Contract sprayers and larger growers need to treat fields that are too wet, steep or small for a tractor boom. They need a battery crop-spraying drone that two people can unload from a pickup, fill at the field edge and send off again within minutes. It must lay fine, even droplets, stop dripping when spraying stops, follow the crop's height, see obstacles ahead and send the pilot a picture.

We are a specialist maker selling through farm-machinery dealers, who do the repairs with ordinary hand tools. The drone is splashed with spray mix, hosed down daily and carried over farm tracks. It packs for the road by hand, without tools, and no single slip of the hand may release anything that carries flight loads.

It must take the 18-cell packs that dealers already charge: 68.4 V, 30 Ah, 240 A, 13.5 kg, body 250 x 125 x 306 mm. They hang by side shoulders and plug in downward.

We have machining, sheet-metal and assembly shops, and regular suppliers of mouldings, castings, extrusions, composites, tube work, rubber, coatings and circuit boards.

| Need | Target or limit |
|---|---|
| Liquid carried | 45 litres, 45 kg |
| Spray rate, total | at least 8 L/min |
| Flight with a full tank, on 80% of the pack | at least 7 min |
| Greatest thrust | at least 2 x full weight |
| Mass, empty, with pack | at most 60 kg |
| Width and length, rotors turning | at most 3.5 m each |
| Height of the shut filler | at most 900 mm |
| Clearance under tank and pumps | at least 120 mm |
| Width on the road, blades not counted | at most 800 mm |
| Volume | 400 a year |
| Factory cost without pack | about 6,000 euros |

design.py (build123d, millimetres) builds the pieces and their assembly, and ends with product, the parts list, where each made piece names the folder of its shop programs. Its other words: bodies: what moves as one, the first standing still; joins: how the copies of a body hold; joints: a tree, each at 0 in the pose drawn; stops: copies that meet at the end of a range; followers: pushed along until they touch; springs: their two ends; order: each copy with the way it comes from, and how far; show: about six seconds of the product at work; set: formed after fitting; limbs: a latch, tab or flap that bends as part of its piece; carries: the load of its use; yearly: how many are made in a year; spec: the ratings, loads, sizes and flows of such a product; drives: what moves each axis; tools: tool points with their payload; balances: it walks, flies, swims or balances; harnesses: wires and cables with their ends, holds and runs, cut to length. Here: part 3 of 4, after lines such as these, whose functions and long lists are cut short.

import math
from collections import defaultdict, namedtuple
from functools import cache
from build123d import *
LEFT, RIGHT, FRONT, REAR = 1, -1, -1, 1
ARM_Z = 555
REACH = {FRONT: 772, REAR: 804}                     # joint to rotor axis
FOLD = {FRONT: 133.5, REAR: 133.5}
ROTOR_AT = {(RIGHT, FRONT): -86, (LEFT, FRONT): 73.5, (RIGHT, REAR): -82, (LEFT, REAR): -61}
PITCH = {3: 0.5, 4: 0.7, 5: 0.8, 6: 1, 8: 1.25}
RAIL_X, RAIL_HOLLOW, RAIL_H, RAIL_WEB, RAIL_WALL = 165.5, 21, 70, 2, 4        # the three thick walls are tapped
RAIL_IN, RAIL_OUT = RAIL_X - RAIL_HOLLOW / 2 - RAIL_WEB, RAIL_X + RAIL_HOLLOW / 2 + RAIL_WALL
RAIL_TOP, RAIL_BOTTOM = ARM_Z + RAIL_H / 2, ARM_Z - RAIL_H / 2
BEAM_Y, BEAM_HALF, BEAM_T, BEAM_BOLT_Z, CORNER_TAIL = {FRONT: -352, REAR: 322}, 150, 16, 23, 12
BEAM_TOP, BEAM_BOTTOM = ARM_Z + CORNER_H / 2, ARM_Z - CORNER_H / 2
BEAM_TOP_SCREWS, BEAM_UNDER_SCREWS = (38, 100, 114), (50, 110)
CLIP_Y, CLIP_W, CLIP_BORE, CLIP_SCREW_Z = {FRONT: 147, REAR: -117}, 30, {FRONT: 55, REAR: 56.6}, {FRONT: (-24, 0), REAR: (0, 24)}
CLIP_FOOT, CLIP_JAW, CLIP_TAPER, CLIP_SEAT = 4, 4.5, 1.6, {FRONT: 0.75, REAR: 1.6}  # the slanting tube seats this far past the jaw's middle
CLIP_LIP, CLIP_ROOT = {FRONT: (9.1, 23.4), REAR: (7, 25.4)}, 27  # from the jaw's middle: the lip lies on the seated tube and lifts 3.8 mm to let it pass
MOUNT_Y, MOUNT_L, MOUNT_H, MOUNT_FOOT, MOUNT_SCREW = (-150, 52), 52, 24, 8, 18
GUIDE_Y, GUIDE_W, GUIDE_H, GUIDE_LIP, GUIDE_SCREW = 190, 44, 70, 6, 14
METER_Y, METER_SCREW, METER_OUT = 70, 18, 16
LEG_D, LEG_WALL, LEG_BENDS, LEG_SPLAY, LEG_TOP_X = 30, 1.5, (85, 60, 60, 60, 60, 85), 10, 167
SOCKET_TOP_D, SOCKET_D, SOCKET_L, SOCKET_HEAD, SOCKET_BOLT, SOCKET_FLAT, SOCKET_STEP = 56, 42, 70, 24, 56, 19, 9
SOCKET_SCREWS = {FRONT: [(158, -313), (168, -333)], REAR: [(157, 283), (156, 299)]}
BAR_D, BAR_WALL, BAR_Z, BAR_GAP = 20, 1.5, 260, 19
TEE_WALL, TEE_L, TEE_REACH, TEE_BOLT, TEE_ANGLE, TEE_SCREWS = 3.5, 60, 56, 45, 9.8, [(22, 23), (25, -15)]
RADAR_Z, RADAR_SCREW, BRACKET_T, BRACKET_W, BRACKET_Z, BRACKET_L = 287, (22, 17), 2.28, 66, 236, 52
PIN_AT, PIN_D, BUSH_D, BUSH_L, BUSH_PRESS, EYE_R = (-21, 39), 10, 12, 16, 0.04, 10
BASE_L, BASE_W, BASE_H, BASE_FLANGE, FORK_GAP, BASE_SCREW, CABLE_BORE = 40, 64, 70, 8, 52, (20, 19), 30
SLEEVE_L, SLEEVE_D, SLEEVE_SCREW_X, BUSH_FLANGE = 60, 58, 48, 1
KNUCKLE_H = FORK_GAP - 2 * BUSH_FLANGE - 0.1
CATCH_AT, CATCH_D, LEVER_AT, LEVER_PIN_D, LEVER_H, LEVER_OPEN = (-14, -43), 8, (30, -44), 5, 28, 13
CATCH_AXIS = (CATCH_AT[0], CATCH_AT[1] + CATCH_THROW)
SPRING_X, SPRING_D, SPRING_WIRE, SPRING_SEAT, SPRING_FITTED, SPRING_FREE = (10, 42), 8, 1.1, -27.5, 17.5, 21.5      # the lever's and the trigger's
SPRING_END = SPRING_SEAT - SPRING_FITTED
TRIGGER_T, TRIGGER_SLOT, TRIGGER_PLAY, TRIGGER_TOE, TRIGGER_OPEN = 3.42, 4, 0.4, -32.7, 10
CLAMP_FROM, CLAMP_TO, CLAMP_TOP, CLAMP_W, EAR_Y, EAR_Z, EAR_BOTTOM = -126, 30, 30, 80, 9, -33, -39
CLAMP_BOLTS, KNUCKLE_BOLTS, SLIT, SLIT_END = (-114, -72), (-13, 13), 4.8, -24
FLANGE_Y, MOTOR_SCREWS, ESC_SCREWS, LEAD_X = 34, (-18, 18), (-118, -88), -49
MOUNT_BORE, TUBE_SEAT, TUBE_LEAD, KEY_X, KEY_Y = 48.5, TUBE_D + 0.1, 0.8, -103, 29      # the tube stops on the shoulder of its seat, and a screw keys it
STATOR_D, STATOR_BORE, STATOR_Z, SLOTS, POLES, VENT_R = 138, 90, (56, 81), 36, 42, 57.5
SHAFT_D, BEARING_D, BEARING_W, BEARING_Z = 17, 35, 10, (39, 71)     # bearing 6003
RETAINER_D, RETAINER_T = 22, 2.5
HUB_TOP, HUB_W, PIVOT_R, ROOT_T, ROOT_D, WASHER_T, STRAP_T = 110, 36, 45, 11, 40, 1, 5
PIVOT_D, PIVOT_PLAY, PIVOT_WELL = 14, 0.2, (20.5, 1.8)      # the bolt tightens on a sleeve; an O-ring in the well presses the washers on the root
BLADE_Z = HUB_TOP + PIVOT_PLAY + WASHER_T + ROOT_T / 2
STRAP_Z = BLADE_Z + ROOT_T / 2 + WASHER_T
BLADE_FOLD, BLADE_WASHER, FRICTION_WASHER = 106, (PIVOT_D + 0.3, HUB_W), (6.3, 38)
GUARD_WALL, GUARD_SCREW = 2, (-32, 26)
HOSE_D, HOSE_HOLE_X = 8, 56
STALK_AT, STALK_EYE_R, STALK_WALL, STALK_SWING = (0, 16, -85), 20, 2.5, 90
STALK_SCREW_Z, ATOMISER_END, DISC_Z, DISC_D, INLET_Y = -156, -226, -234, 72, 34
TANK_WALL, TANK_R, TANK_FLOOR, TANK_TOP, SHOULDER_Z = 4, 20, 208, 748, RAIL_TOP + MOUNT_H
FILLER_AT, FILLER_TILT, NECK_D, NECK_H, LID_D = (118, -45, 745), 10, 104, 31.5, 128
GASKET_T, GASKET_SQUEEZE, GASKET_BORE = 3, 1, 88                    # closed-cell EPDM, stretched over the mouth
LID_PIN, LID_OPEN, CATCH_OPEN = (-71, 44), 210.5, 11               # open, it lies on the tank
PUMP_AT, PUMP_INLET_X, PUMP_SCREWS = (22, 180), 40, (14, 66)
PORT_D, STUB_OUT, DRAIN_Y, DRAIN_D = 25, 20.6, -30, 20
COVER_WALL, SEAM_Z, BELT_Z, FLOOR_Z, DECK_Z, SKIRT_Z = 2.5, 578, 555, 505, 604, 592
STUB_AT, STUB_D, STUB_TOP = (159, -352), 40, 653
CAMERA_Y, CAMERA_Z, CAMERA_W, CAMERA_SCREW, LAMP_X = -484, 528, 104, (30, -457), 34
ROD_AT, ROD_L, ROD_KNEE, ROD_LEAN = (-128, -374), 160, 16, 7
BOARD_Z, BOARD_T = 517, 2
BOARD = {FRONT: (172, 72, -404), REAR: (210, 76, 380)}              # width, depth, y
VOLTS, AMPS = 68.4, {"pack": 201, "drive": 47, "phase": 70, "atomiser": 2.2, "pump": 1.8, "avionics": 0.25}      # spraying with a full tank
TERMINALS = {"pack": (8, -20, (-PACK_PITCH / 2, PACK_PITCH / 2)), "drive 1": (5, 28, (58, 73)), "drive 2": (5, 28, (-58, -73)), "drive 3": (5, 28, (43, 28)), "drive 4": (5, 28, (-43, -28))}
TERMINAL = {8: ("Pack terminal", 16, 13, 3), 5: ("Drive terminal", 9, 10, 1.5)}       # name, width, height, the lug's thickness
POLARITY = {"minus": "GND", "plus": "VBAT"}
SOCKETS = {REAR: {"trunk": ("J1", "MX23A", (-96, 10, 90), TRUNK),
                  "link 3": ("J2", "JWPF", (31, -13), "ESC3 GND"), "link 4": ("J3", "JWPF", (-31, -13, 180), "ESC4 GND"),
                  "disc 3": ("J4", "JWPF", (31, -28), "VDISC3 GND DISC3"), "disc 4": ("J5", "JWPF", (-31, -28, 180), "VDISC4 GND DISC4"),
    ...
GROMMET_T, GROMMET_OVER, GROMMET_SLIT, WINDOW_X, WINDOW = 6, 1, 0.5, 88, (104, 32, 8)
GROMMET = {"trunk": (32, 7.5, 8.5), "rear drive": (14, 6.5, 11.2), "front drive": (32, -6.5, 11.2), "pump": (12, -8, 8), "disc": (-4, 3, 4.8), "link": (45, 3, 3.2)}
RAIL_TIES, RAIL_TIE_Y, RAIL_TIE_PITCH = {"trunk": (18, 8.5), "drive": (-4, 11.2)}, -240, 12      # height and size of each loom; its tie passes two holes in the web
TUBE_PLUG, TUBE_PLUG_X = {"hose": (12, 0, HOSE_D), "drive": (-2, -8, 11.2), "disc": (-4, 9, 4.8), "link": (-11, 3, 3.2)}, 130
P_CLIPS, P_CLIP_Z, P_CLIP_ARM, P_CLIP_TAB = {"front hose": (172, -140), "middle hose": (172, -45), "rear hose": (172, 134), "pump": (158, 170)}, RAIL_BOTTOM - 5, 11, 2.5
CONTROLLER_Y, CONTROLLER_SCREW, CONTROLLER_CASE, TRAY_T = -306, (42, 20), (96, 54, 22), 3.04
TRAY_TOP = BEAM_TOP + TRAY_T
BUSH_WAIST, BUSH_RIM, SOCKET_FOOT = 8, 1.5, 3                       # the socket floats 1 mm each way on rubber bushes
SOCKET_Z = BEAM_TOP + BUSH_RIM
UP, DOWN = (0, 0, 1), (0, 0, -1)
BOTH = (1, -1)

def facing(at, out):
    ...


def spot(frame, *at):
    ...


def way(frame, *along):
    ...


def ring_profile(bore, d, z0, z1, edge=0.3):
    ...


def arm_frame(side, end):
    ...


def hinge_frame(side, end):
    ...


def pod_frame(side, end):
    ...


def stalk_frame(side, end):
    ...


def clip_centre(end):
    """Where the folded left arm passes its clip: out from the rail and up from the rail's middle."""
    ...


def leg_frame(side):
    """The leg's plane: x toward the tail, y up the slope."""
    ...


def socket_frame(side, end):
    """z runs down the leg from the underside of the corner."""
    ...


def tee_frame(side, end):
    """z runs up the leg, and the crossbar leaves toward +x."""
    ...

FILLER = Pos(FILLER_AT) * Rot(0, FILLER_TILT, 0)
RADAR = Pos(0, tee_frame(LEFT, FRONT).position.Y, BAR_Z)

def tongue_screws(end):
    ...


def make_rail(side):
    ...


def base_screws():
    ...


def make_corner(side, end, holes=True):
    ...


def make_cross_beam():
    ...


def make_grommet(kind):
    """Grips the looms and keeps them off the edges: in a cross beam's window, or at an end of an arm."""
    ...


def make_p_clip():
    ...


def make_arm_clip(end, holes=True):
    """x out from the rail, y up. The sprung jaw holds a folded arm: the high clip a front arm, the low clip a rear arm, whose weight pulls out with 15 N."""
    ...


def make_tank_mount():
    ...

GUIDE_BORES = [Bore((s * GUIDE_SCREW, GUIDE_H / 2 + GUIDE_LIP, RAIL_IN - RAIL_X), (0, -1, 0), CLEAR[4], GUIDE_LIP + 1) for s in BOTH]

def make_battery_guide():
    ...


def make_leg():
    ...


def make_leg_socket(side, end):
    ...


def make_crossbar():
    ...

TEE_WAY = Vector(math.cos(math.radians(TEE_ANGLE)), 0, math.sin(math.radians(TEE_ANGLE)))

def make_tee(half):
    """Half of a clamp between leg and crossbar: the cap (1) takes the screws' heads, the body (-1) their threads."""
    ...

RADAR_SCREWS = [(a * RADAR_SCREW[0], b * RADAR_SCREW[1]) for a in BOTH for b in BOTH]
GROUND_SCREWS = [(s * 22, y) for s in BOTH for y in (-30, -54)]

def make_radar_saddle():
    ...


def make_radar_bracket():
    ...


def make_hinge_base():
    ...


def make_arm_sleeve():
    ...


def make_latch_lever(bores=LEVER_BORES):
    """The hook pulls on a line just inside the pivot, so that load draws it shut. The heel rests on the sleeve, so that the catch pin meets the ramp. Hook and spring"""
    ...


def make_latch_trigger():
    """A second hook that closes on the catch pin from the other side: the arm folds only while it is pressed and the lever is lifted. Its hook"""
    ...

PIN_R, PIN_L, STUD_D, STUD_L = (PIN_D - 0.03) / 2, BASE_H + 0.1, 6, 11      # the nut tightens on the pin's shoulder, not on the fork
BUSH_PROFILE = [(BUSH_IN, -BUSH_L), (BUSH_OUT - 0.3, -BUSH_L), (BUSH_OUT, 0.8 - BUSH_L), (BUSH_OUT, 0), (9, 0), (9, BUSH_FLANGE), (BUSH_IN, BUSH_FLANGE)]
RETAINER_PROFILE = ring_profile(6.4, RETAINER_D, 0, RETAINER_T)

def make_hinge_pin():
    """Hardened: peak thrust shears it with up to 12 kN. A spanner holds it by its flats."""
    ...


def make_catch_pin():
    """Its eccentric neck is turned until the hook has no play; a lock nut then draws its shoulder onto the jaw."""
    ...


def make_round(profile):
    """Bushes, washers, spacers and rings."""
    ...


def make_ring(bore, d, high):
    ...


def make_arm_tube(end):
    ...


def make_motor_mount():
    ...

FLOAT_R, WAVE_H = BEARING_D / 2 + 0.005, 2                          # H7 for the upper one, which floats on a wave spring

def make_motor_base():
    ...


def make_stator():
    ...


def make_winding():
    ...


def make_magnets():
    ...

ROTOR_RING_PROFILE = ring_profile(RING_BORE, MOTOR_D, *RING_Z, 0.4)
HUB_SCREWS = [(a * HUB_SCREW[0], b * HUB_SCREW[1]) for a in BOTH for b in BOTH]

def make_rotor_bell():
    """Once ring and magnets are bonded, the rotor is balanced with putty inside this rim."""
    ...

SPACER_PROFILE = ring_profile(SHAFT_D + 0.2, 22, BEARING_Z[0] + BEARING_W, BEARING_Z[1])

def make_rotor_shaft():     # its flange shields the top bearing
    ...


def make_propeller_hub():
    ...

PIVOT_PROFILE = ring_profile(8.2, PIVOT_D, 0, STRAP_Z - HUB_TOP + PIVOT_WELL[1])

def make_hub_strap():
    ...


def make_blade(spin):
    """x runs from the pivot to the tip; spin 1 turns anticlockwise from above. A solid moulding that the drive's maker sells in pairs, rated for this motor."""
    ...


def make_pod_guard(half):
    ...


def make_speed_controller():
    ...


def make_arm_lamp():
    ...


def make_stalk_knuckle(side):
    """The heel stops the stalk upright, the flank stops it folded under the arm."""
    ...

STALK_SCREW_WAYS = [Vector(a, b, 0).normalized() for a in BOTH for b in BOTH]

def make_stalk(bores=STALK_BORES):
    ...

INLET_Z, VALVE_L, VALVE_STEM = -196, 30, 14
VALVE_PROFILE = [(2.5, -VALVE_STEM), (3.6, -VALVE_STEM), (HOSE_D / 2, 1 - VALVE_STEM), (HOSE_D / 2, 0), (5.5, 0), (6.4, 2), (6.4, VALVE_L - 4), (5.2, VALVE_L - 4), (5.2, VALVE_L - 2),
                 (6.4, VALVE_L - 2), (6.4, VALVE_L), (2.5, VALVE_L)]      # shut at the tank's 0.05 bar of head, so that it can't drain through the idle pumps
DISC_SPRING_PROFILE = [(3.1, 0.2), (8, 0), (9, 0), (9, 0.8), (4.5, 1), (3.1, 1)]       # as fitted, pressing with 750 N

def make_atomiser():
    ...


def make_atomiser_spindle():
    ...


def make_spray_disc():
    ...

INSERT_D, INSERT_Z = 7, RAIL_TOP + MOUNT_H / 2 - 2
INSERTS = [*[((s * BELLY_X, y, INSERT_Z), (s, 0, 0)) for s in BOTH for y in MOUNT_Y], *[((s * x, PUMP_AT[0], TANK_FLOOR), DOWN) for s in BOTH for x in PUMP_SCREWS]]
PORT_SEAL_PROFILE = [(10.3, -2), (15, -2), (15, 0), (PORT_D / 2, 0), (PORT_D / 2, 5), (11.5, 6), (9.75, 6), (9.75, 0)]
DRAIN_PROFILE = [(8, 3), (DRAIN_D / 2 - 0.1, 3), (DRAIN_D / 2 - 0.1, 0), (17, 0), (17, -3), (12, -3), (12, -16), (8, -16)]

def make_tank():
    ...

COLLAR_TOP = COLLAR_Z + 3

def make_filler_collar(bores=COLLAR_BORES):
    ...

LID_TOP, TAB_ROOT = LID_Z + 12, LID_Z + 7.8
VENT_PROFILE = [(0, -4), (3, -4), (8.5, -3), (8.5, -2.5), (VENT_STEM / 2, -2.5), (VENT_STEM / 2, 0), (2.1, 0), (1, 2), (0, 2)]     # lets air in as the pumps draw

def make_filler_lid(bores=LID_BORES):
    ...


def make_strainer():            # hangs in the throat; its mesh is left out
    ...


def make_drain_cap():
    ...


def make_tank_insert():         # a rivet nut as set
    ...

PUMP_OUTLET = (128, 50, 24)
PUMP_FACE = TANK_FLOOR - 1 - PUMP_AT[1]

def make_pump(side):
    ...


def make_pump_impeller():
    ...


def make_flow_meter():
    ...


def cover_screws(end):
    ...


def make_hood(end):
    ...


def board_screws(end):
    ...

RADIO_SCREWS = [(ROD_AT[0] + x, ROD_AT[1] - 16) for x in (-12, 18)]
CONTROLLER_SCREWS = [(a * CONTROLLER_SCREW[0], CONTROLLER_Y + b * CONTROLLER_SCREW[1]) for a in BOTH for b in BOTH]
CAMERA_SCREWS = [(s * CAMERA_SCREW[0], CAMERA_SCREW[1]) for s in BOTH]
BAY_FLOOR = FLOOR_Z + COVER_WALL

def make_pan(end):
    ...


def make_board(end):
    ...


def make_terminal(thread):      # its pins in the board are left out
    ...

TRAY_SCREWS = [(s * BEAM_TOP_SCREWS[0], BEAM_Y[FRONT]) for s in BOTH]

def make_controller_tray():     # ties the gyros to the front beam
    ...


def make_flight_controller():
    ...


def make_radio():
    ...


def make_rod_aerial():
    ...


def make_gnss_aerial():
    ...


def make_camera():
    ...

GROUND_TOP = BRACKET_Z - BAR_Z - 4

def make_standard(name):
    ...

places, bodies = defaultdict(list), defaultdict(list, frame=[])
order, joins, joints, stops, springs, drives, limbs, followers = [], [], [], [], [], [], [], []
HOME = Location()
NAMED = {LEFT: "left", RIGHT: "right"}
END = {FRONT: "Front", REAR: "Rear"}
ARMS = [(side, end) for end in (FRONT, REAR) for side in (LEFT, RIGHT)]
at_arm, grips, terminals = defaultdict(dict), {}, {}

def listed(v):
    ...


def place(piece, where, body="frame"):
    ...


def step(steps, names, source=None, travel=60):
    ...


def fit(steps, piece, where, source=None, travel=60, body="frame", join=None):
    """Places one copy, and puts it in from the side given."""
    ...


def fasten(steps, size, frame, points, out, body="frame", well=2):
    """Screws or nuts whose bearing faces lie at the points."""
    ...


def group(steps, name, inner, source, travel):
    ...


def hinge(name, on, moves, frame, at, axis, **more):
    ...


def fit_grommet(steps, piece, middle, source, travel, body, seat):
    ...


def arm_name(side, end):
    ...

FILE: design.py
def fit_frame():
    tail = []
    for end, steps in ((FRONT, order), (REAR, tail)):
        fit(steps, "Cross beam", Pos(0, BEAM_Y[end], ARM_Z))
        for side in BOTH:
            fit(steps, f"{END[end]} corner {NAMED[side]}", Pos(0, 0, ARM_Z), (side, 0, 0))
            fasten(steps, "ISO4762 M8x30", HOME, [(side * (BEAM_HALF + CORNER_TAIL), BEAM_Y[end], ARM_Z + s * BEAM_BOLT_Z) for s in BOTH], (side, 0, 0))
    for side in BOTH:
        fit(order, f"Rail {NAMED[side]}", Pos(side * RAIL_X, 0, ARM_Z), (0, 1, 0), 80)
    group(order, "tail frame", tail, (0, 1, 0), 80)
    for side, end in ARMS:
        fasten(order, "ISO7380 M5x10", HOME, [(side * RAIL_OUT, y, ARM_Z + z) for y, z in tongue_screws(end)], (side, 0, 0))
        clip = Plane((side * RAIL_OUT, CLIP_Y[end], ARM_Z), x_dir=(side, 0, 0), z_dir=(0, -side, 0)).location
        at_arm[side, end]["clip"] = fit(order, "High clip" if end == FRONT else "Low clip", clip, (side, 0, 0))
        fasten(order, "ISO4762 M4x8", clip, [(CLIP_FOOT, z, 0) for z in CLIP_SCREW_Z[end]], (1, 0, 0))
    for side in BOTH:
        guide = Plane((side * RAIL_IN, GUIDE_Y, RAIL_TOP - GUIDE_H / 2), x_dir=(0, -side, 0), z_dir=(-side, 0, 0)).location
        fit(order, "Battery guide", guide, (-side, 0, 0))
        fasten(order, "ISO7380 M4x10", guide, [bore.at for bore in GUIDE_BORES], (0, 1, 0))
        meter = Pos(side * RAIL_X, METER_Y, RAIL_BOTTOM)
        fit(order, "Flow meter", meter, DOWN)
        fasten(order, "ISO4762 M4x8", meter, [(0, s * METER_SCREW, -4) for s in BOTH], DOWN)
        for name, (x, y) in P_CLIPS.items():
            clip = Pos(side * x, y, P_CLIP_Z) * Rot(0, 0, 180 * (side * (x - RAIL_X) > 0))
            grips[side, name] = fit(order, "P-clip", clip, DOWN, 20), clip * Rot(90, 0, 0)
            fasten(order, "ISO7380 M3x6", clip, [(P_CLIP_ARM, 0, RAIL_BOTTOM - P_CLIP_Z - P_CLIP_TAB)], DOWN)


def fit_landing_gear():
    legs = {}
    for side in BOTH:
        steps = []
        legs[side] = fit(steps, "Leg", leg_frame(side))
        for end in (FRONT, REAR):
            frame = socket_frame(side, end)
            fit(steps, f"{END[end]} leg socket {NAMED[side]}", frame, way(frame, *DOWN))
            head = 1 if way(frame, 0, 1, 0).Y * end > 0 else -1
            fasten(steps, "ISO7380 M5x45", frame, [(0, head * SOCKET_FLAT, SOCKET_BOLT)], (0, head, 0))
            fasten(steps, "ISO10511 M5", frame, [(0, -head * SOCKET_FLAT, SOCKET_BOLT)], (0, -head, 0))
        group(order, f"{NAMED[side]} leg", steps, DOWN, 60)
        fasten(order, "ISO4762 M6x70", HOME, [(side * x, y, BEAM_TOP) for end in BOTH for x, y in SOCKET_SCREWS[end]], UP)
    for end in (FRONT, REAR):
        frames = {side: tee_frame(side, end) for side in BOTH}
        forward = way(frames[LEFT], 0, 1, 0)
        for side in BOTH:
            fit(order, "Tee body" if side == LEFT else "Tee cap", frames[side], -forward, join=(legs[side], "clamp"))
        fit(order, "Crossbar", Plane((0, frames[LEFT].position.Y, BAR_Z), x_dir=(1, 0, 0), z_dir=forward.cross(Vector(1, 0, 0))).location, forward)
        for side, frame in frames.items():
            fit(order, "Tee cap" if side == LEFT else "Tee body", frame, forward, join=(legs[side], "clamp"))
            fasten(order, "TAPPING 4.2x16", frame, [(x, 4, z) for x, z in TEE_SCREWS], (0, 1, 0))
            fasten(order, "ISO4762 M4x35", frame, [TEE_WAY * TEE_BOLT + Vector(0, side * 14, 0)], (0, side, 0))
            fasten(order, "ISO10511 M4", frame, [TEE_WAY * TEE_BOLT - Vector(0, side * 14, 0)], (0, -side, 0))
    steps = []
    fit(steps, "Radar bracket", RADAR)
    fit(steps, "Ground radar", RADAR, DOWN)
    fasten(steps, "ISO7380 M3x8", RADAR, [(x, y, GROUND_TOP + BRACKET_T) for x, y in GROUND_SCREWS], UP)
    group(order, "ground radar", steps, (0, -1, 0), 80)
    fit(order, "Front radar", RADAR, (0, -1, 0), 80)
    fit(order, "Radar saddle", RADAR, (0, 1, 0))
    fasten(order, "ISO4762 M3x12", RADAR, [(x, -5.5, z) for x, z in RADAR_SCREWS], (0, 1, 0))
    fasten(order, "ISO4762 M3x30", RADAR, [(0, 13, 0)], (0, 1, 0))


def motor_steps(pod, arm, rotor, parts):
    steps, bell, up = [], [], way(pod, *UP)
    base = fit(steps, "Motor base", pod, body=arm)
    inner = []
    for z, source in zip(BEARING_Z, (-up, up)):
        rings = [place("Bearing outer ring", pod * Pos(0, 0, z), arm), place("Bearing inner ring", pod * Pos(0, 0, z), rotor)]
        step(steps, rings, source, 40)
        inner.append(rings[1])
        if z == BEARING_Z[0]:
            joins.append([rings[0], base, "press"])
            fit(steps, "Bearing spacer", pod, up, body=rotor)
            fit(steps, "Wave spring", pod * Pos(0, 0, BEARING_Z[1] - WAVE_H), up, body=arm)
    parts["stator"], parts["winding"] = place("Stator", pod, arm), place("Winding", pod, arm)
    step(steps, [parts["stator"], parts["winding"]], up)
    joins.append([parts["stator"], base, "glue"])
    ring = fit(bell, "Rotor ring", pod, body=rotor)
    fit(bell, "Rotor bell", pod, up, body=rotor, join=(ring, "glue"))
    parts["magnets"] = fit(bell, "Magnets", pod, -up, body=rotor, join=(ring, "glue"))
    return steps, bell, inner

def fit_arm(side, end):
    name, parts, steps = arm_name(side, end), at_arm[side, end], []
    arm, lever, trigger, rotor, stalk, disc = (f"{name} {body}" for body in ("arm", "lever", "trigger", "rotor", "stalk", "disc"))
    root, pod, hung = hinge_frame(side, end), pod_frame(side, end), stalk_frame(side, end)
    out, up, top = way(root, 1, 0, 0), way(pod, *UP), 1 if side != end else -1
    spun = parts["spun"] = pod * Rot(0, 0, ROTOR_AT[side, end] - math.degrees(math.atan2(out.Y, out.X)))

    base = parts["base"] = fit(order, "Hinge base", root, out)
    fasten(order, "ISO4762 M6x20", root, [(BASE_FLANGE - BASE_L, y, z) for y, z in base_screws()], (1, 0, 0))

    sleeve = parts["sleeve"] = fit(steps, "Arm sleeve", root, body=arm)
    for s in BOTH:
        fit(steps, "Hinge bush", root * facing((*PIN_AT, s * KNUCKLE_H / 2), (0, 0, s)), way(root, 0, 0, s), 30, arm, (sleeve, "press"))
    tube = parts["tube"] = fit(steps, f"{END[end]} arm tube", root, out, 70, arm, (sleeve, "glue"))
    for s in BOTH:
        fasten(steps, "ISO7380 M4x6", root, [(SLEEVE_SCREW_X, 0, s * SLEEVE_D / 2)], (0, 0, s), arm)
    coils = [fit(steps, "Latch spring", root * facing((x, SPRING_SEAT, 0), (0, -1, 0)), way(root, 0, -1, 0), 30, arm) for x in SPRING_X]
    hook = fit(steps, "Latch lever", root, way(root, 0, -1, 0), 40, lever)
    safety = fit(steps, "Latch trigger", root * Pos(0, 0, -TRIGGER_T / 2), way(root, 0, -1, 0), 40, trigger)
    fit(steps, "ISO2338 5x40", root * Pos(*LEVER_AT, -20), way(root, 0, 0, top), 60, arm, (sleeve, "press"))

    mount = parts["mount"] = fit(steps, "Motor mount", pod, out, 90, arm, (tube, "clamp"))
    fasten(steps, "ISO7380 M4x6", pod, [(KEY_X, KEY_Y, 0)], (0, 1, 0), arm)
    fasten(steps, "ISO4762 M5x25", pod, [(x, EAR_Y, EAR_Z) for x in CLAMP_BOLTS], (0, 1, 0), arm)
    fasten(steps, "ISO10511 M5", pod, [(x, -EAR_Y, EAR_Z) for x in CLAMP_BOLTS], (0, -1, 0), arm)
    parts["controller"] = place("Speed controller", pod, arm)
    step(steps, [parts["controller"], place("Arm lamp", pod, arm)], up)
    fasten(steps, "ISO4762 M4x16", pod, [(x, s * FLANGE_Y, CLAMP_TOP - 8) for x in ESC_SCREWS for s in BOTH], DOWN, arm)
    motor, bell, inner_rings = motor_steps(pod, arm, rotor, parts)
    for piece in ("Rotor bell", "Magnets"):
        places[piece][-1] = spun
    shaft = fit(motor, "Rotor shaft", spun, up, body=rotor)
    joins.extend([ring, shaft, "press"] for ring in inner_rings)
    fit(motor, "Retainer", pod * Pos(0, 0, BEARING_Z[0] - RETAINER_T), -up, 30, rotor)
    fasten(motor, "ISO7380 M6x12", pod, [(0, 0, BEARING_Z[0] - RETAINER_T)], DOWN, rotor)
    group(motor, f"{name} bell", bell, up, 70)
    parts["hub"] = fit(motor, "Propeller hub", spun, up, 30, rotor)
    fasten(motor, "ISO4762 M5x20", spun, [(x, y, HUB_TOP - 6.5) for x, y in HUB_SCREWS], UP, rotor)
    group(steps, f"{name} motor", motor, up, 70)
    fasten(steps, "ISO4762 M5x16", pod, [(x, s * FLANGE_Y, CLAMP_TOP - 8) for x in MOTOR_SCREWS for s in BOTH], DOWN, arm)

    across, ear = way(hung, 0, 1, 0), EAR_Z - STALK_AT[2]
    knuckle = fit(steps, f"Stalk knuckle {NAMED[side]}", hung, -up, 40, arm)
    fasten(steps, "ISO4762 M5x35", hung, [(x, -0.5, ear) for x in KNUCKLE_BOLTS], (0, 1, 0), arm)
    fasten(steps, "ISO10511 M5", hung, [(x, -EAR_Y - STALK_AT[1], ear) for x in KNUCKLE_BOLTS], (0, -1, 0), arm)
    sprayer = []
    parts["atomiser"], spindle = place("Atomiser", hung, stalk), place("Atomiser spindle", hung, disc)
    step(sprayer, [parts["atomiser"], spindle])
    fit(sprayer, "Spray disc", hung * Pos(0, 0, DISC_Z), -up, 20, disc)
    fit(sprayer, "Disc washer", hung * Pos(0, 0, DISC_Z - 3.3), -up, 10, disc)
    fasten(sprayer, "ISO7380 M3x8", hung, [(0, 0, DISC_Z - 3.3)], DOWN, disc)
    # the claws of a push fitting hold its stem
    parts["valve"] = fit(sprayer, "Drip valve", hung * Pos(0, INLET_Y, INLET_Z), up, 20, stalk, (parts["atomiser"], "press"))
    parts["stalk"] = fit(sprayer, "Stalk", hung, up, 30, stalk)
    for w in STALK_SCREW_WAYS:
        fasten(sprayer, "ISO7380 M3x8", hung, [w * 28 + Vector(0, 0, STALK_SCREW_Z)], w, stalk)
    washer = fit(steps, "Friction washer", hung * facing((0, -0.5, 0), (0, 1, 0)), across, 40, arm)
    group(steps, f"{name} atomiser", sprayer, across, 120)
    fit(steps, "Disc spring", hung * facing((0, 4.5, 0), (0, 1, 0)), across, 20, arm)
    fasten(steps, "ISO4762 M6x20", hung, [(0, 5.5, 0)], (0, 1, 0), arm)
    parts["wired"], = fasten(steps, "ISO10511 M6", hung, [(0, -7.5, 0)], (0, -1, 0), arm)      # leads and hose are now drawn through the open tube
    parts["root"] = fit_grommet(steps, "Root grommet", root * Plane((TUBE_PLUG_X, 0, 0), x_dir=(0, 1, 0), z_dir=(top, 0, 0)).location, out, REACH[end], arm, tube)
    parts["tip"] = fit_grommet(steps, "Tip grommet", pod * Plane((CLAMP_TO - 8, 0, 0), x_dir=(0, -side, 0), z_dir=(-side, 0, 0)).location, out, 20, arm, mount)
    for half in BOTH:
        fit(steps, f"Pod guard {NAMED[half]}", pod, way(pod, 0, half, 0), 100, arm)
        fasten(steps, "ISO4762 M4x10", pod, [(GUARD_SCREW[0], half * (CLAMP_W / 2 + 2.5), GUARD_SCREW[1])], (0, half, 0), arm, 50)

    group(order, f"{name} arm", steps, out, 60)
    fit(order, "Hinge pin", root * facing((*PIN_AT, top * BASE_H / 2), (0, 0, top)), way(root, 0, 0, top), 80)
    fit(order, "Retainer", root * facing((*PIN_AT, top * (BASE_H / 2 - PIN_L)), (0, 0, -top)), way(root, 0, 0, -top), 14)
    fasten(order, "ISO10511 M6", root, [(*PIN_AT, top * (BASE_H / 2 - PIN_L - RETAINER_T))], (0, 0, -top))
    catch = fit(order, "Catch pin", root * Pos(*CATCH_AXIS), way(root, *UP), 85)
    fasten(order, "ISO10511 M6", root, [(*CATCH_AXIS, -BASE_H / 2)], DOWN)

    hinge(f"{name} fold", "frame", arm, root, (*PIN_AT, 0), UP, range=[0, FOLD[end]], after=stowed(side, end), holds_by=[hook, catch])
    hinge(f"{name} latch", arm, lever, root, (*LEVER_AT, 0), DOWN, range=[0, LEVER_OPEN])
    hinge(trigger, arm, trigger, root, (*LEVER_AT, 0), UP, range=[0, TRIGGER_OPEN])
    hinge(rotor, arm, rotor, pod, (0, 0, STATOR_Z[0]), (0, 0, side * end))
    hinge(stalk, arm, stalk, hung, (0, 0, 0), (0, -side, 0), range=[0, STALK_SWING], holds_by=[washer, parts["stalk"]])
    hinge(disc, stalk, disc, hung, (0, 0, ATOMISER_END), DOWN)
    stops.extend([{"joint": f"{name} fold", "at": 0, "between": [sleeve, base]}, {"joint": f"{name} fold", "at": FOLD[end], "between": [tube, parts["clip"]]},
                  *[{"joint": f"{name} latch", "at": angle, "between": [hook, sleeve]} for angle in (0, LEVER_OPEN)],
                  {"joint": trigger, "at": 0, "between": [safety, catch]}, {"joint": trigger, "at": TRIGGER_OPEN, "between": [safety, sleeve]},
                  *[{"joint": stalk, "at": angle, "between": [parts["stalk"], knuckle]} for angle in (0, STALK_SWING)]])
    springs.extend({"copy": coil, "from": [arm, listed(spot(root, x, SPRING_SEAT, 0))], "to": [body, listed(spot(root, x, SPRING_END, 0))]}
                   for coil, x, body in zip(coils, SPRING_X, (lever, trigger)))
    (x, y), rise = clip_centre(end), -end
    box = [[x - CLIP_ROOT + 1, min(y + rise * 20, y + rise * 40), -CLIP_W], [x + 20, max(y + rise * 20, y + rise * 40), CLIP_W]]
    # the clip's back bends with its jaw
    limbs.append({"name": f"{name} clip", "of": parts["clip"], "box": box, "at": [side * (RAIL_OUT + x - CLIP_ROOT + 1), CLIP_Y[end], ARM_Z + y + rise * 31],
                      "axis": [0, -side * rise, 0], "range": [0, 7]})
    followers.append({"joint": f"{name} clip", "between": [f"{name} clip", tube], "toward": -1})
    # 45 rpm/V is 0.21 N m/A. Hover at 102 kg: 250 N, 14.2 N m, 67 A. Rated: 265 N at 1,700 rpm, 70 A, 2,700 W at the shaft. For 3 s: 590 N at 2,600 rpm, 180 A
    drives.append({"joint": rotor, "by": [parts["stator"], parts["magnets"]], "rated": 15, "peak": 38, "speed": 15600})
    drives.append({"joint": disc, "by": [parts["atomiser"], spindle], "rated": 0.09, "peak": 0.18, "speed": 96000})


def stowed(side, end):
    """What moves before an arm folds: its trigger and latch open and its blades are laid together; the rear arm goes first."""
    name, out = arm_name(side, end), way(arm_frame(side, end), 1, 0, 0)
    turn = math.degrees(math.atan2(out.Y, out.X)) - 90 + side * end * {FRONT: 20, REAR: 110}[end] - ROTOR_AT[side, end]
    moves = {f"{name} trigger": TRIGGER_OPEN, f"{name} latch": LEVER_OPEN, f"{name} rotor": round(side * end * ((turn + 180) % 360 - 180)), f"{name} blade 1": 88, f"{name} blade 2": -88}
    return moves if end == REAR else {**moves, **stowed(side, REAR), f"{arm_name(side, REAR)} fold": FOLD[REAR]}


def fit_blades(side, end):
    name, parts = arm_name(side, end), at_arm[side, end]
    spun, rotor = parts["spun"], f"{name} rotor"
    up = way(spun, *UP)
    for k in (1, 2):
        pivot, body = spun * Rot(0, 0, 180 * (k - 1)) * Pos(PIVOT_R, 0, 0), f"{name} blade {k}"
        fit(order, "Pivot sleeve", pivot * Pos(0, 0, HUB_TOP - PIVOT_WELL[1]), up, 30, rotor)
        fit(order, "ORING 14x2.5", pivot * Pos(0, 0, HUB_TOP + (PIVOT_PLAY - PIVOT_WELL[1]) / 2), up, 30, rotor)
        washer = fit(order, "Blade washer", pivot * Pos(0, 0, HUB_TOP + PIVOT_PLAY), up, 30, rotor)
        blade = fit(order, "Blade anticlockwise" if side == end else "Blade clockwise", pivot * Pos(0, 0, BLADE_Z), up, 80, body)
        fit(order, "Blade washer", pivot * Pos(0, 0, STRAP_Z - WASHER_T), up, 30, rotor)
        hinge(body, rotor, body, pivot, (0, 0, BLADE_Z), UP, range=[-BLADE_FOLD, BLADE_FOLD], holds_by=[washer, blade])
        stops.extend({"joint": body, "at": s * BLADE_FOLD, "between": [blade, parts["hub"]]} for s in BOTH)
    fit(order, "Hub strap", spun * Pos(0, 0, STRAP_Z), up, 30, rotor)
    fasten(order, "ISO4762 M8x30", spun, [(s * PIVOT_R, 0, STRAP_Z + STRAP_T) for s in BOTH], UP, rotor)


def power_board_steps():
    """The terminals are soldered in the oven with the board's other parts."""
    steps, at = [], Pos(0, BOARD[REAR][2], BOARD_Z)
    board = fit(steps, "Power board", at)
    for name, (thread, y, xs) in TERMINALS.items():
        piece, _, high, _ = TERMINAL[thread]
        for pole, x in zip(POLARITY, xs):
            terminals[name, pole] = fit(steps, piece, at * Pos(x, y, BOARD_T), UP, 30, join=(board, "solder")), spot(at, x, y, BOARD_T + high), thread
    return steps


def fit_electrics():
    for end, pan, board in ((FRONT, "Nose pan", "Signal board"), (REAR, "Tail pan", "Power board")):
        steps = []
        fit(steps, pan, HOME)
        if end == FRONT:
            fit(steps, board, Pos(0, BOARD[end][2], BOARD_Z), UP, 80)
        else:
            group(steps, "power board", power_board_steps(), UP, 80)
        fasten(steps, "TAPPING 2.9x9.5", Pos(0, BOARD[end][2], BOARD_Z + BOARD_T), [(x, y, 0) for x, y in board_screws(end)], UP)
        if end == FRONT:
            step(steps, [place("Camera", HOME), *[place("Camera lamp", facing((s * LAMP_X, CAMERA_Y + 2, CAMERA_Z), (0, -1, 0))) for s in BOTH]], (0, -1, 0))
            fit(steps, "Radio", HOME, UP, 80)
            fasten(steps, "ISO7380 M3x8", HOME, [(x, y, FLOOR_Z) for x, y in CAMERA_SCREWS + RADIO_SCREWS], DOWN)
        group(order, pan.lower(), steps, DOWN, 90)
        fasten(order, "ISO4762 M4x10", HOME, [(s * x, BEAM_Y[end], BEAM_BOTTOM - COVER_WALL) for s in BOTH for x in BEAM_UNDER_SCREWS], DOWN, well=22)
    steps = []
    fit(steps, "Battery socket", Pos(0, BEAM_Y[REAR], SOCKET_Z))
    for s in BOTH:
        fit(steps, "Socket bush", Pos(s * BEAM_TOP_SCREWS[0], BEAM_Y[REAR], SOCKET_Z), UP, 10)
    group(order, "battery socket", steps, UP, 60)
    fasten(order, "ISO4762 M4x12", HOME, [(s * BEAM_TOP_SCREWS[0], BEAM_Y[REAR], SOCKET_Z + SOCKET_FOOT + BUSH_RIM) for s in BOTH], UP)


def connect_arms():
    """With the looms in place: the beams' grommets, the lugs' screws, and the flight controller with its aerials."""
    for side, end in ARMS:
        window = Plane((side * WINDOW_X, BEAM_Y[end], ARM_Z), x_dir=(side, 0, 0), z_dir=(0, -side, 0)).location
        grips[side, end] = fit_grommet(order, "Beam grommet", window, (0, -end, 0), 20, "frame", f"Cross beam-{1 + (end == REAR)}")
    for size, screw in ((8, "ISO7380 M8x12"), (5, "ISO7380 M5x10")):
        fasten(order, screw, Pos(0, 0, TERMINAL[size][3]), [at for _, at, thread in terminals.values() if thread == size], UP)
    steps = []
    fit(steps, "Controller tray", Pos(0, 0, BEAM_TOP))
    fit(steps, "Flight controller", HOME, UP)
    fasten(steps, "ISO7380 M3x8", HOME, [(x, y, BEAM_TOP) for x, y in CONTROLLER_SCREWS], DOWN)
    group(order, "flight controller", steps, UP, 60)
    fasten(order, "ISO4762 M4x10", HOME, [(x, y, TRAY_TOP) for x, y in TRAY_SCREWS], UP)
    for side in BOTH:
        fit(order, "Satellite aerial", Pos(side * STUB_AT[0], STUB_AT[1], BEAM_TOP) * Rot(0, 0, 90 - 90 * side), UP)
        fasten(order, "ISO4762 M4x10", HOME, [(side * x, STUB_AT[1], BEAM_TOP + 3) for x in BEAM_TOP_SCREWS[1:]], UP)


def fit_tank():
    steps, up = [], way(FILLER, *UP)
    tank = fit(steps, "Tank", HOME)
    for at, out in INSERTS:
        fit(steps, "Tank insert", facing(at, out), out, 20, join=(tank, "stake"))
    for side in BOTH:
        at, body = Pos(0, *PUMP_AT), f"{NAMED[side]} pump"
        fit(steps, "Port seal", Pos(side * PUMP_INLET_X, PUMP_AT[0], TANK_FLOOR), DOWN, 20)
        unit = [place(f"Pump {NAMED[side]}", at), place(f"Impeller {NAMED[side]}", at * Rot(0, 0, 90 - 90 * side), body)]
        step(steps, unit, DOWN)
        fasten(steps, "ISO4762 M5x20", at, [(side * x, 0, PUMP_FACE - 8) for x in PUMP_SCREWS], DOWN)
        hinge(body, "frame", body, at, (side * PUMP_OUTLET[0], 0, 0), (side, 0, 0))
        drives.append({"joint": body, "by": unit, "rated": 0.12, "peak": 0.25, "speed": 60000})
    fit(steps, "Drain neck", Pos(0, DRAIN_Y, TANK_FLOOR), DOWN, 20, join=(tank, "weld"))
    fit(steps, "Drain cap", Pos(0, DRAIN_Y, TANK_FLOOR), DOWN, 20)
    collar = fit(steps, "Filler collar", FILLER, up, 40, join=(tank, "weld"))       # on a hot plate, all round the neck
    fit(steps, "Filler gasket", FILLER * Pos(0, 0, COLLAR_TOP), up, 30, join=(collar, "press"))
    fit(steps, "Filler strainer", FILLER * Pos(0, 0, NECK_H), up, 110, join=(tank, "rests"))
    vented = []
    lid = fit(vented, "Filler lid", FILLER, body="lid")
    fit(vented, "Vent valve", FILLER * Pos(0, 0, LID_TOP), -up, 20, "lid", (lid, "snap"))
    group(steps, "lid", vented, up, 40)
    fit(steps, "Lid pin", FILLER * facing((LID_PIN[0], -20, LID_PIN[1]), (0, 1, 0)), (0, -1, 0), join=(collar, "press"))
    for side in BOTH:
        for y in MOUNT_Y:
            mount = Pos(side * RAIL_X, y, RAIL_TOP) * Rot(0, 0, 90 - 90 * side)
            fit(order, "Tank mount", mount, (side, 0, 0))
            fasten(order, "ISO4762 M4x12", mount, [(0, s * MOUNT_SCREW, MOUNT_FOOT) for s in BOTH], UP, well=20)
    group(order, "tank", steps, UP, 520)
    for side in BOTH:
        fasten(order, "ISO4762 M5x20", HOME, [(side * (RAIL_X - 9), y, INSERT_Z) for y in MOUNT_Y], (side, 0, 0))
    hinge("lid", "frame", "lid", FILLER, (LID_PIN[0], 0, LID_PIN[1]), (0, -1, 0), range=[0, LID_OPEN], after={"lid catch": CATCH_OPEN}, holds_by=[lid, collar])
    stops.append({"joint": "lid", "at": LID_OPEN, "between": [lid, tank]})


def close_up():
    for end, hood in ((FRONT, "Nose hood"), (REAR, "Tail hood")):
        fit(order, hood, HOME, UP, 200)
        fasten(order, "TAPPING 3.5x13", HOME, [(x, y, z - COVER_WALL) for x, y, z in cover_screws(end)], DOWN, well=85)
    fit(order, "Rod aerial", Pos(*ROD_AT, FLOOR_Z), DOWN, 12)
    for arm in ARMS:
        fit_blades(*arm)
    battery = fit(order, "Battery", HOME, UP, 460)
    joins.extend([battery, f"Battery guide-{k}", "snap"] for k in (1, 2))


fit_frame()
fit_landing_gear()
fit_electrics()
for each in ARMS:
    fit_arm(*each)
connect_arms()
fit_tank()
close_up()


# ---------------------------------------------------------------- Wiring and hoses
# VBAT        pack, 68.4 V behind its own fuse and switch: 240 A without end, more for the seconds of a climb or gust. 50 mm2 leads to the power board, then the
#             drives' own 2 x AWG10 (47 A in hover; the peak, 160 A for 3 s, warms them by under 20 K), all on bolted lugs, and 3 x 10 mm2 on to each winding (70 A).
#             The motors are sensorless, with no brake. Radio disarms them; the pack's switch cuts everything. The frame carries no current.
# VDISC1 to 4 68.4 V, each fused 3.15 A: one atomiser (2.2 A, 4.4 at peak), the front ones through the trunk.   VPUMP1, 2 likewise: one pump (1.8 A, 3.8 at peak)
# VFC         68.4 V, fused 2 A: the 12 V converter of flight controller and radio alone. All eight fuses break 1,500 A.
# VAUX        68.4 V, fused 2 A: the 12 V converters of camera and radars; the latter backs up the flight controller through a diode.   +5V 0.1 A: flow meters
# The flight controller sends pulses to speed controllers (screened pairs, isolated there), pumps and atomisers, reads the radars by CAN,
# and counts the flow meters' pulses, which also tell what is left in the tank.
# Liquid runs through the filler's strainer into the vented tank, then through pump, riser, flow meter, arm hose and drip valve onto each disc.
# The tank empties by its drain cap, and lifts out after four screws, two plugs and the risers' push fittings. Tape on it is a grade made for polyethylene.
# The covers shed spray and drain; under them units and plugs are sealed, the boards thickly coated, and the lugs sealed over once they are tight.
# Ways inside tubes, rails and covers
LENGTHS = {"pack": [146], "trunk": [108, 130, 574, 96], "controller": [110], "radio": [70], "camera": [55], "front radar": [88, 105, 86, 160, 95],
           "ground radar": [100, 115, 86, 165, 75], "aerial": [100], "phases": [35], "front drive": [625, 110, 100, 385, 573], "rear drive": [657, 110, 120, 385],
           "front link": [625, 370, 122], "rear link": [655, 320, 140], "front atomiser": [300, 672, 375, 92], "rear atomiser": [300, 704, 372, 85],
           "front hose": [395, 670, 225, 91, 105, 96], "rear hose": [352, 702, 225, 91, 54], "riser": [276], "pump": [133, 145], "sprayer": [95, 92, 178, 86]}
BOARD_NAME = {FRONT: "Signal board-1", REAR: "Power board-1"}
TAILWARD = (0, 1, 0)
harnesses = []


def socket(end, name, **more):
    """Both kinds have 3 A contacts for wire up to AWG22."""
    return {"board": BOARD_NAME[end], "ref": SOCKETS[end][name][0], "amps": 3, "mm2": 0.34, "keyed": "its lead reaches no other socket of its size, or one wired alike", **more}


def lug(name, pole, out, **more):
    copy, at, thread = terminals[name, pole]
    return end_on(copy, f"ring M{thread}", at, out, row=list(UP), **more)


def nets(end, name):
    return dict(enumerate(SOCKETS[end][name][3].split(), 1))


def colour(net):
    return {"GND": "black", "CANH": "yellow", "CANL": "green", "VSENSE": "orange", "VIDEO": "blue"}.get(net, "red" if net[0] in "V+" else "white")


def end_on(copy, by, at, out, frame=HOME, **more):
    return {"on": copy, "by": by, "at": listed(spot(frame, *at)), "out": listed(way(frame, *out)), **more}


def tie(copy, at, along=TAILWARD):
    return {"tie": copy, "at": listed(at), "along": listed(Vector(along).normalized())}


def tape(copy, at, along):
    return {"by": "tape", "on": copy, "at": listed(at), "along": listed(Vector(along).normalized())}


def grip(holder, hole=(0, 0)):
    copy, frame = holder
    return {"by": copy, "at": listed(spot(frame, *hole[:2], 0)), "along": listed(way(frame, *UP)), **({"after": copy} if "grommet" in copy else {})}


def rail_tie(side, name):
    z, d = RAIL_TIES[name]
    return tie(f"Rail {NAMED[side]}-1", (side * (RAIL_IN + RAIL_WEB + d / 2), RAIL_TIE_Y, ARM_Z + z))


def loom(name, kind, after, ends, holds, runs, **conductors):
    """Each run is (from, points on the way, to, cover); its cut length stands in LENGTHS under the kind."""
    laid = [{"via": [start, length, *map(listed, points), finish], **({"cover": cover[0]} if cover else {})} for (start, points, finish, *cover), length in zip(runs, LENGTHS[kind])]
    harnesses.append({"name": name, "after": after, "ends": ends, "holds": holds, "runs": laid, **conductors})


def cable(kind, d, start, finish, pins, amps, only=None):
    """pins: {pin at the finish: net}; the start counts its own pins from 1."""
    cores = [[pins[pin], str(own), str(pin), colour(pins[pin]), amps if colour(pins[pin]) in ("red", "black") else 0.01] for own, pin in enumerate(only or pins, 1)]
    return {"kind": kind, "d": d, "from": start, "to": finish, "cores": cores}


def hose(start, finish):
    return [{"kind": "soft white PU hose 8 x 5", "d": HOSE_D, "from": start, "to": finish}]


def wire_arm(k, side, end):
    name, parts, kind = arm_name(side, end), at_arm[side, end], END[end].lower()
    root, pod, hung = hinge_frame(side, end), pod_frame(side, end), stalk_frame(side, end)
    after, hinged = parts["wired"], {"after": f"Hinge pin-{k}"}
    across, top = listed(way(pod, 0, 1, 0)), 1 if side != end else -1
    vent = spot(Rot(0, 0, 150), VENT_R, 0, STATOR_Z[0] - 5)
    ends = {"motor": end_on(parts["winding"], "lead", vent, DOWN, pod, row=across, pitch=6.6),
            "controller": end_on(parts["controller"], "solder", (-77, vent.Y - 1, 34), (1, 0, 0), pod, row=across, pitch=6.6)}
    loom(f"{name} phases", "phases", f"@{name} motor", ends, {}, [("motor", [], "controller")],
         wires=[[phase, f"motor.{pin}", f"controller.{pin}", "10 mm2 silicone black", AMPS["phase"]] for pin, phase in enumerate("UVW", 1)])

    ends = {"controller": end_on(parts["controller"], "lead", (LEAD_X + 4, 0, CLAMP_TOP), DOWN, pod, row=across, pitch=6),
            **{pole: lug(f"drive {k}", pole, (0, -1, 0), **hinged) for pole in POLARITY}}
    holds = {"root": grip(parts["root"], TUBE_PLUG["drive"]), "tail": grip(grips[side, REAR], GROMMET[f"{kind} drive"])}
    runs, fold = [("controller", [spot(pod, -100, 0, -5)], "root", "braid"), ("tail", [], "minus"), ("tail", [], "plus")], [spot(root, x, 0, -top * 4) for x in (0, -50)]
    if end == FRONT:
        holds["rail"] = rail_tie(side, "drive") | hinged
        runs += [("root", [*fold, (side * 162, -280, 551)], "rail", "braid"), ("rail", [(side * 163, 0, 554), (side * 162, 215, 546), (side * 138, 282, 542)], "tail", "braid")]
    else:
        runs.append(("root", [*fold, (side * 150, 252, 555), (side * 126, 282, 558)], "tail", "braid"))
    wires = [[net, f"controller.{pin}", f"{pole}.1", f"AWG10 silicone {colour(net)}", AMPS["drive"]] for pin, (pole, net) in enumerate(POLARITY.items(), 1)]
    loom(f"{name} drive", f"{kind} drive", after, ends, holds, runs, wires=wires)

    ends = {"atomiser": end_on(parts["atomiser"], "lead", (0, 0, -150), UP, hung), "plug": socket(end, f"disc {k}", **hinged)}
    holds = {"tip": grip(parts["tip"], TUBE_PLUG["disc"]), "root": grip(parts["root"], TUBE_PLUG["disc"]), "beam": grip(grips[side, end], GROMMET["disc"])}
    loop = [spot(hung, 0, 2, -80), spot(hung, 0, -20, -48), spot(hung, -side * 15, -32, -30), spot(hung, -side * 48, -27, 5), spot(pod, HOSE_HOLE_X, side * 5, -42)]
    inboard = [(side * 150, -288, 560), (side * 110, -305, 560)] if end == FRONT else [(side * 146, 256, 566), (side * 122, 281, 566), (side * 92, 294, 560)]
    runs = [("atomiser", loop, "tip"), ("tip", [], "root"), ("root", [spot(root, x, -2, top * 8) for x in (0, -50)] + inboard, "beam"), ("beam", [], "plug")]
    loom(f"{name} atomiser", f"{kind} atomiser", after, ends, holds, runs, cables=[cable("3x0.34 flexible cable", 4.8, "atomiser", "plug", nets(end, f"disc {k}"), AMPS["atomiser"])])

    ends = {"controller": end_on(parts["controller"], "lead", (LEAD_X - 3, 0, CLAMP_TOP), DOWN, pod), "plug": socket(end, f"link {k}", **hinged)}
    holds = {"root": grip(parts["root"], TUBE_PLUG["link"]), "beam": grip(grips[side, end], GROMMET["link"])}
    fold = [spot(root, x, -8, top * 4) for x in (0, -50)] + ([(side * 162, -290, 562), (side * 136, -305, 560)] if end == FRONT else [(side * 156, 252, 562), (side * 134, 272, 560)])
    loom(f"{name} link", f"{kind} link", after, ends, holds, [("controller", [spot(pod, -100, 0, 4)], "root"), ("root", fold, "beam"), ("beam", [], "plug")],
         cables=[cable("2x0.14 screened flexible cable, twisted pair", 3.2, "controller", "plug", nets(end, f"link {k}"), 0.01)])

    ends = {"meter": end_on(f"Flow meter-{BOTH.index(side) + 1}", "fitting", (side * RAIL_X, METER_Y + end * 13.5, RAIL_BOTTOM - METER_OUT), (0, end, 0), **hinged),
            "atomiser": end_on(parts["valve"], "fitting", (0, INLET_Y, INLET_Z + VALVE_L), UP, hung)}
    holds = {"rail": grip(grips[side, f"{kind} hose"]) | hinged, "root": grip(parts["root"], TUBE_PLUG["hose"]), "tip": grip(parts["tip"], TUBE_PLUG["hose"]),
             "stalk": {"by": parts["stalk"], "at": listed(spot(hung, 0, 26.3, -77)), "along": listed(way(hung, 0, -0.036, 1))}}
    runs = [("rail", [spot(root, *p) for p in ((-85, 52, -top * 12), (-45, 37, 0), (-30, 27, 0), (10, 14, 0))], "root"), ("root", [], "tip"),
            ("tip", [spot(pod, HOSE_HOLE_X, -side * 5, -42), spot(hung, -side * 30, 20, 0)], "stalk"), ("stalk", [], "atomiser")]
    if end == FRONT:
        holds["middle"] = grip(grips[side, "middle hose"]) | hinged
    runs += [("meter", [], "middle"), ("middle", [], "rail")] if end == FRONT else [("meter", [], "rail")]
    loom(f"{name} hose", f"{kind} hose", after, ends, holds, runs, cables=hose("meter", "atomiser"))


def wire_pump(k, side):
    pump, meter, pins = f"Pump {NAMED[side]}-1", f"Flow meter-{k}", nets(REAR, f"pump {k}")
    at = Pos(0, *PUMP_AT)
    ends = {"pump": end_on(pump, "fitting", (side * PUMP_OUTLET[0], *PUMP_OUTLET[1:]), UP, at), "meter": end_on(meter, "fitting", (side * RAIL_X, METER_Y, RAIL_BOTTOM - 48), DOWN)}
    loom(f"{NAMED[side]} riser", "riser", "@tank", ends, {}, [("pump", [], "meter")], cables=hose("pump", "meter"))
    coupling = lambda mate, out: {"by": "Superseal 3", "at": [side * 150, 118, 430], "out": list(out), "mates": f"{NAMED[side]} {mate}.coupling"}
    motor = {pin: pins[pin] for pin in (1, 2, 3)}
    ends = {"pump": end_on(pump, "lead", (side * 100, 22, 0), TAILWARD, at), "coupling": coupling("sprayer", DOWN)}
    loom(f"{NAMED[side]} pump", "pump", "@tank", ends, {"sump": tape("Tank-1", (side * 104, 64.4, 295), UP)}, [("pump", [(side * 100, 68, 205)], "sump"), ("sump", [], "coupling")],
         cables=[cable("3x0.34 flexible cable", 4.5, "pump", "coupling", motor, AMPS["pump"])])
    ends = {"coupling": coupling("pump", UP), "meter": end_on(meter, "lead", (side * 157, METER_Y + 13, RAIL_BOTTOM - 10), TAILWARD), "plug": socket(REAR, f"pump {k}")}
    holds = {"rail": grip(grips[side, "pump"]), "tail": grip(grips[side, REAR], GROMMET["pump"])}
    runs = [("coupling", [], "rail"), ("meter", [], "rail"), ("rail", [(side * 140, 240, 520), (side * 116, 284, 534)], "tail", "braid"), ("tail", [], "plug")]
    loom(f"{NAMED[side]} sprayer", "sprayer", "@tail pan", ends, holds, runs,
         cables=[cable("3x0.34 flexible cable", 4.5, "coupling", "plug", motor, AMPS["pump"]), cable("3x0.14 cable", 3, "meter", "plug", pins, 0.02, (5, 4, 6))])


def wire_body():
    for (pole, net), x in zip(POLARITY.items(), TERMINALS["pack"][2]):
        ends = {"socket": end_on("Battery socket-1", "lead", (x, BEAM_Y[REAR] + 13, BEAM_TOP + 12), TAILWARD), "board": lug("pack", pole, TAILWARD)}
        loom(f"pack {pole}", "pack", "@battery socket", ends, {}, [("socket", [(x, 385, 597), (x, 412, 566)], "board")],
             wires=[[net, "socket.1", "board.1", f"50 mm2 silicone {colour(net)}", AMPS["pack"]]])
    holds = {"nose": grip(grips[RIGHT, FRONT], GROMMET["trunk"]), "rail": rail_tie(RIGHT, "trunk"), "tail": grip(grips[RIGHT, REAR], GROMMET["trunk"])}
    runs = [("signal", [], "nose"), ("nose", [(-142, -296, 572), (-162, -255, 575)], "rail"), ("rail", [(-162, 175, 576), (-162, 215, 576), (-141, 278, 574)], "tail"), ("tail", [], "power")]
    loom("trunk", "trunk", "@tail pan", {"signal": socket(FRONT, "trunk"), "power": socket(REAR, "trunk")}, holds, runs,
         cables=[cable("18x0.34 flexible cable, twisted pairs", 8.5, "signal", "power", nets(REAR, "trunk"), AMPS["atomiser"])])
    wide, deep, high = CONTROLLER_CASE
    units = {"controller": end_on("Flight controller-1", "lead", (-8, CONTROLLER_Y - deep / 2, TRAY_TOP + high / 2), (0, -1, 0), row=[1, 0, 0], pitch=1.1),
             "radio": end_on("Radio-1", "lead", (ROD_AT[0] + 14, ROD_AT[1] - 18, BAY_FLOOR + 15), UP, row=[1, 0, 0], pitch=1.3),
             "camera": end_on("Camera-1", "lead", (0, CAMERA_Y + 31, 548), UP, row=[1, 0, 0], pitch=1.3)}
    for name, unit in units.items():
        wires = [[net, f"unit.{pin}", f"plug.{pin}", f"AWG22 PTFE {colour(net)}", 0.85 if colour(net) in ("red", "black") else 0.01] for pin, net in nets(FRONT, name).items()]
        after = "@flight controller" if name == "controller" else "@nose pan"
        loom(name, name, after, {"unit": unit, "plug": socket(FRONT, name)}, {}, [("unit", [], "plug")], wires=wires)
    leg = socket_frame(LEFT, FRONT)
    for name, copy, at, turn, x in (("front radar", "Front radar-1", (38, -22, 10), 1, 140), ("ground radar", "Ground radar-1", (36, -10, GROUND_TOP - 3.5), -1, 146)):
        holds = {"bar": tie("Crossbar-1", spot(RADAR * Rot(30 - 30 * turn, 0, 0), 120, 0, BAR_D / 2 + 2.3), (1, 0, 0)),
                 "leg": tie("Leg-1", spot(leg * Rot(0, 0, 10 * turn), -LEG_D / 2 - 2.3, 0, 190), way(leg, *UP)),
                 "socket": tie("Leg-1", spot(leg * Rot(0, 0, 10 * turn), -LEG_D / 2 - 2.3, 0, 105), way(leg, *UP)),
                 "beam": tape("Cross beam-1", (122, BEAM_Y[FRONT] - BEAM_T / 2 - 2.2, BEAM_BOTTOM + 8 - 2.5 * turn), (1, 0, 0))}
        runs = [("radar", [], "bar"), ("bar", [], "leg"), ("leg", [], "socket"), ("socket", [(x, -340, 485), (x, -354, 516)], "beam"), ("beam", [], "plug")]
        loom(name, name, "@nose pan", {"radar": end_on(copy, "lead", at, (1, 0, 0), RADAR), "plug": socket(FRONT, name)}, holds, runs,
             cables=[cable("4x0.14 cable, twisted pairs", 4, "radar", "plug", nets(FRONT, name), 0.25)])
    for k, side in enumerate(BOTH, 1):
        ends = {"aerial": end_on(f"Satellite aerial-{k}", "lead", (side * (STUB_AT[0] - 13), STUB_AT[1], BEAM_TOP + 16), (-side, 0, 0)),
                "receiver": end_on("Flight controller-1", "SMA", (side * wide / 2, CONTROLLER_Y - 10, TRAY_TOP + high / 2), (side, 0, 0), keyed="labelled")}
        loom(f"{NAMED[side]} aerial", "aerial", f"Satellite aerial-{k}", ends, {}, [("aerial", [], "receiver")],
             cables=[{"kind": "RG316 coax", "d": 2.5, "from": "aerial", "to": "receiver"}])


wire_body()
for number, each in enumerate(ARMS, 1):
    wire_arm(number, *each)
for number, each in enumerate(BOTH, 1):
    wire_pump(number, each)


def copies(piece, shape=None):
    shape = shape or make_standard(piece)
    return [where * shape for where in places[piece]]


def made(folder, material, finish):
    return {"folder": folder, "material": material, "finish": finish}


def bought(name, material, finish, grams, bores=()):
    threads = [{"male": False, "d": b.d, "pitch": PITCH[b.d], "from": listed(b.at), "to": listed(Vector(b.at) + Vector(b.along) * b.depth)} for b in bores]
    return {"bought": name, "material": material, "finish": finish, "grams": grams, **({"threads": threads} if threads else {})}

if __name__ == "__main__":
    assembly = Compound(children=[
        *copies("Rail left", make_rail(LEFT)),  # Rail left
        *copies("Rail right", make_rail(RIGHT)),  # Rail right
        *copies("Front corner left", make_corner(LEFT, FRONT)),  # Front corner left
        *copies("Front corner right", make_corner(RIGHT, FRONT)),  # Front corner right
        *copies("Rear corner left", make_corner(LEFT, REAR)),  # Rear corner left
        *copies("Rear corner right", make_corner(RIGHT, REAR)),  # Rear corner right
        *copies("Front leg socket left", make_leg_socket(LEFT, FRONT)),  # Front leg socket left
        *copies("Front leg socket right", make_leg_socket(RIGHT, FRONT)),  # Front leg socket right
        *copies("Rear leg socket left", make_leg_socket(LEFT, REAR)),  # Rear leg socket left
        *copies("Rear leg socket right", make_leg_socket(RIGHT, REAR)),  # Rear leg socket right
        *copies("Cross beam", make_cross_beam()),  # Cross beam
        *copies("High clip", make_arm_clip(FRONT)),  # High clip
        *copies("Low clip", make_arm_clip(REAR)),  # Low clip
        *copies("Tank mount", make_tank_mount()),  # Tank mount
        *copies("Battery guide", make_battery_guide()),  # Battery guide
        *copies("Beam grommet", make_grommet("Beam")),  # Beam grommet
        *copies("Root grommet", make_grommet("Root")),  # Root grommet
        *copies("Tip grommet", make_grommet("Tip")),  # Tip grommet
        *copies("P-clip", make_p_clip()),  # P-clip
        *copies("Leg", make_leg()),  # Leg
        *copies("Crossbar", make_crossbar()),  # Crossbar
        *copies("Tee cap", make_tee(1)),  # Tee cap
        *copies("Tee body", make_tee(-1)),  # Tee body
        *copies("Radar saddle", make_radar_saddle()),  # Radar saddle
        *copies("Radar bracket", make_radar_bracket()),  # Radar bracket
        *copies("Hinge base", make_hinge_base()),  # Hinge base
        *copies("Arm sleeve", make_arm_sleeve()),  # Arm sleeve
        *copies("Latch lever", make_latch_lever()),  # Latch lever
        *copies("Latch trigger", make_latch_trigger()),  # Latch trigger
        *copies("Hinge pin", make_hinge_pin()),  # Hinge pin
        *copies("Catch pin", make_catch_pin()),  # Catch pin
        *copies("Hinge bush", make_round(BUSH_PROFILE)),  # Hinge bush
        *copies("Retainer", make_round(RETAINER_PROFILE)),  # Retainer
        *copies("Latch spring", make_ring(SPRING_D - 2 * SPRING_WIRE, SPRING_D, SPRING_FITTED)),  # Latch spring
        *copies("Front arm tube", make_arm_tube(FRONT)),  # Front arm tube
        *copies("Rear arm tube", make_arm_tube(REAR)),  # Rear arm tube
        *copies("Motor mount", make_motor_mount()),  # Motor mount
        *copies("Motor base", make_motor_base()),  # Motor base
        *copies("Rotor ring", make_round(ROTOR_RING_PROFILE)),  # Rotor ring
        *copies("Rotor bell", make_rotor_bell()),  # Rotor bell
        *copies("Rotor shaft", make_rotor_shaft()),  # Rotor shaft
        *copies("Bearing spacer", make_round(SPACER_PROFILE)),  # Bearing spacer
        *copies("Wave spring", make_ring(30, BEARING_D - 0.4, WAVE_H)),  # Wave spring
        *copies("Stator", make_stator()),  # Stator
        *copies("Winding", make_winding()),  # Winding
        *copies("Magnets", make_magnets()),  # Magnets
        *copies("Bearing outer ring", make_ring(23, BEARING_D, BEARING_W)),  # Bearing outer ring
        *copies("Bearing inner ring", make_ring(SHAFT_D, 22.8, BEARING_W)),  # Bearing inner ring
        *copies("Propeller hub", make_propeller_hub()),  # Propeller hub
        *copies("Hub strap", make_hub_strap()),  # Hub strap
        *copies("Blade anticlockwise", make_blade(1)),  # Blade anticlockwise
        *copies("Blade clockwise", make_blade(-1)),  # Blade clockwise
        *copies("Pivot sleeve", make_round(PIVOT_PROFILE)),  # Pivot sleeve
        *copies("Blade washer", make_ring(*BLADE_WASHER, WASHER_T)),  # Blade washer
        *copies("Friction washer", make_ring(*FRICTION_WASHER, WASHER_T)),  # Friction washer
        *copies("Pod guard left", make_pod_guard(LEFT)),  # Pod guard left
        *copies("Pod guard right", make_pod_guard(RIGHT)),  # Pod guard right
        *copies("Speed controller", make_speed_controller()),  # Speed controller
        *copies("Arm lamp", make_arm_lamp()),  # Arm lamp
        *copies("Stalk knuckle left", make_stalk_knuckle(LEFT)),  # Stalk knuckle left
        *copies("Stalk knuckle right", make_stalk_knuckle(RIGHT)),  # Stalk knuckle right
        *copies("Stalk", make_stalk()),  # Stalk
        *copies("Spray disc", make_spray_disc()),  # Spray disc
        *copies("Atomiser", make_atomiser()),  # Atomiser
        *copies("Atomiser spindle", make_atomiser_spindle()),  # Atomiser spindle
        *copies("Drip valve", make_round(VALVE_PROFILE)),  # Drip valve
        *copies("Disc spring", make_round(DISC_SPRING_PROFILE)),  # Disc spring
        *copies("Disc washer", make_ring(3.2, 9, 0.8)),  # Disc washer
        *copies("Tank", make_tank()),  # Tank
        *copies("Tank insert", make_tank_insert()),  # Tank insert
        *copies("Filler collar", make_filler_collar()),  # Filler collar
        *copies("Filler lid", make_filler_lid()),  # Filler lid
        *copies("Filler gasket", make_ring(GASKET_BORE, NECK_D, GASKET_T)),  # Filler gasket
        *copies("Filler strainer", make_strainer()),  # Filler strainer
        *copies("Port seal", make_round(PORT_SEAL_PROFILE)),  # Port seal
        *copies("Drain neck", make_round(DRAIN_PROFILE)),  # Drain neck
        *copies("Drain cap", make_drain_cap()),  # Drain cap
        *copies("Vent valve", make_round(VENT_PROFILE)),  # Vent valve
        *copies("Lid pin", make_round(ring_profile(0, 4, 0, 40))),  # Lid pin
        *copies("Pump left", make_pump(LEFT)),  # Pump left
        *copies("Impeller left", make_pump_impeller()),  # Impeller left
        *copies("Pump right", make_pump(RIGHT)),  # Pump right
        *copies("Impeller right", make_pump_impeller()),  # Impeller right
        *copies("Flow meter", make_flow_meter()),  # Flow meter
        *copies("Nose hood", make_hood(FRONT)),  # Nose hood
        *copies("Nose pan", make_pan(FRONT)),  # Nose pan
        *copies("Tail hood", make_hood(REAR)),  # Tail hood
        *copies("Tail pan", make_pan(REAR)),  # Tail pan
        *copies("Signal board", make_board(FRONT)),  # Signal board
        *copies("Power board", make_board(REAR)),  # Power board
        *copies("Pack terminal", make_terminal(8)),  # Pack terminal
        *copies("Drive terminal", make_terminal(5)),  # Drive terminal
        *copies("Controller tray", make_controller_tray()),  # Controller tray
        *copies("Flight controller", make_flight_controller()),  # Flight controller
        *copies("Radio", make_radio()),  # Radio
        *copies("Rod aerial", make_rod_aerial()),  # Rod aerial
        *copies("Satellite aerial", make_gnss_aerial()),  # Satellite aerial
        *copies("Camera", make_camera()),  # Camera
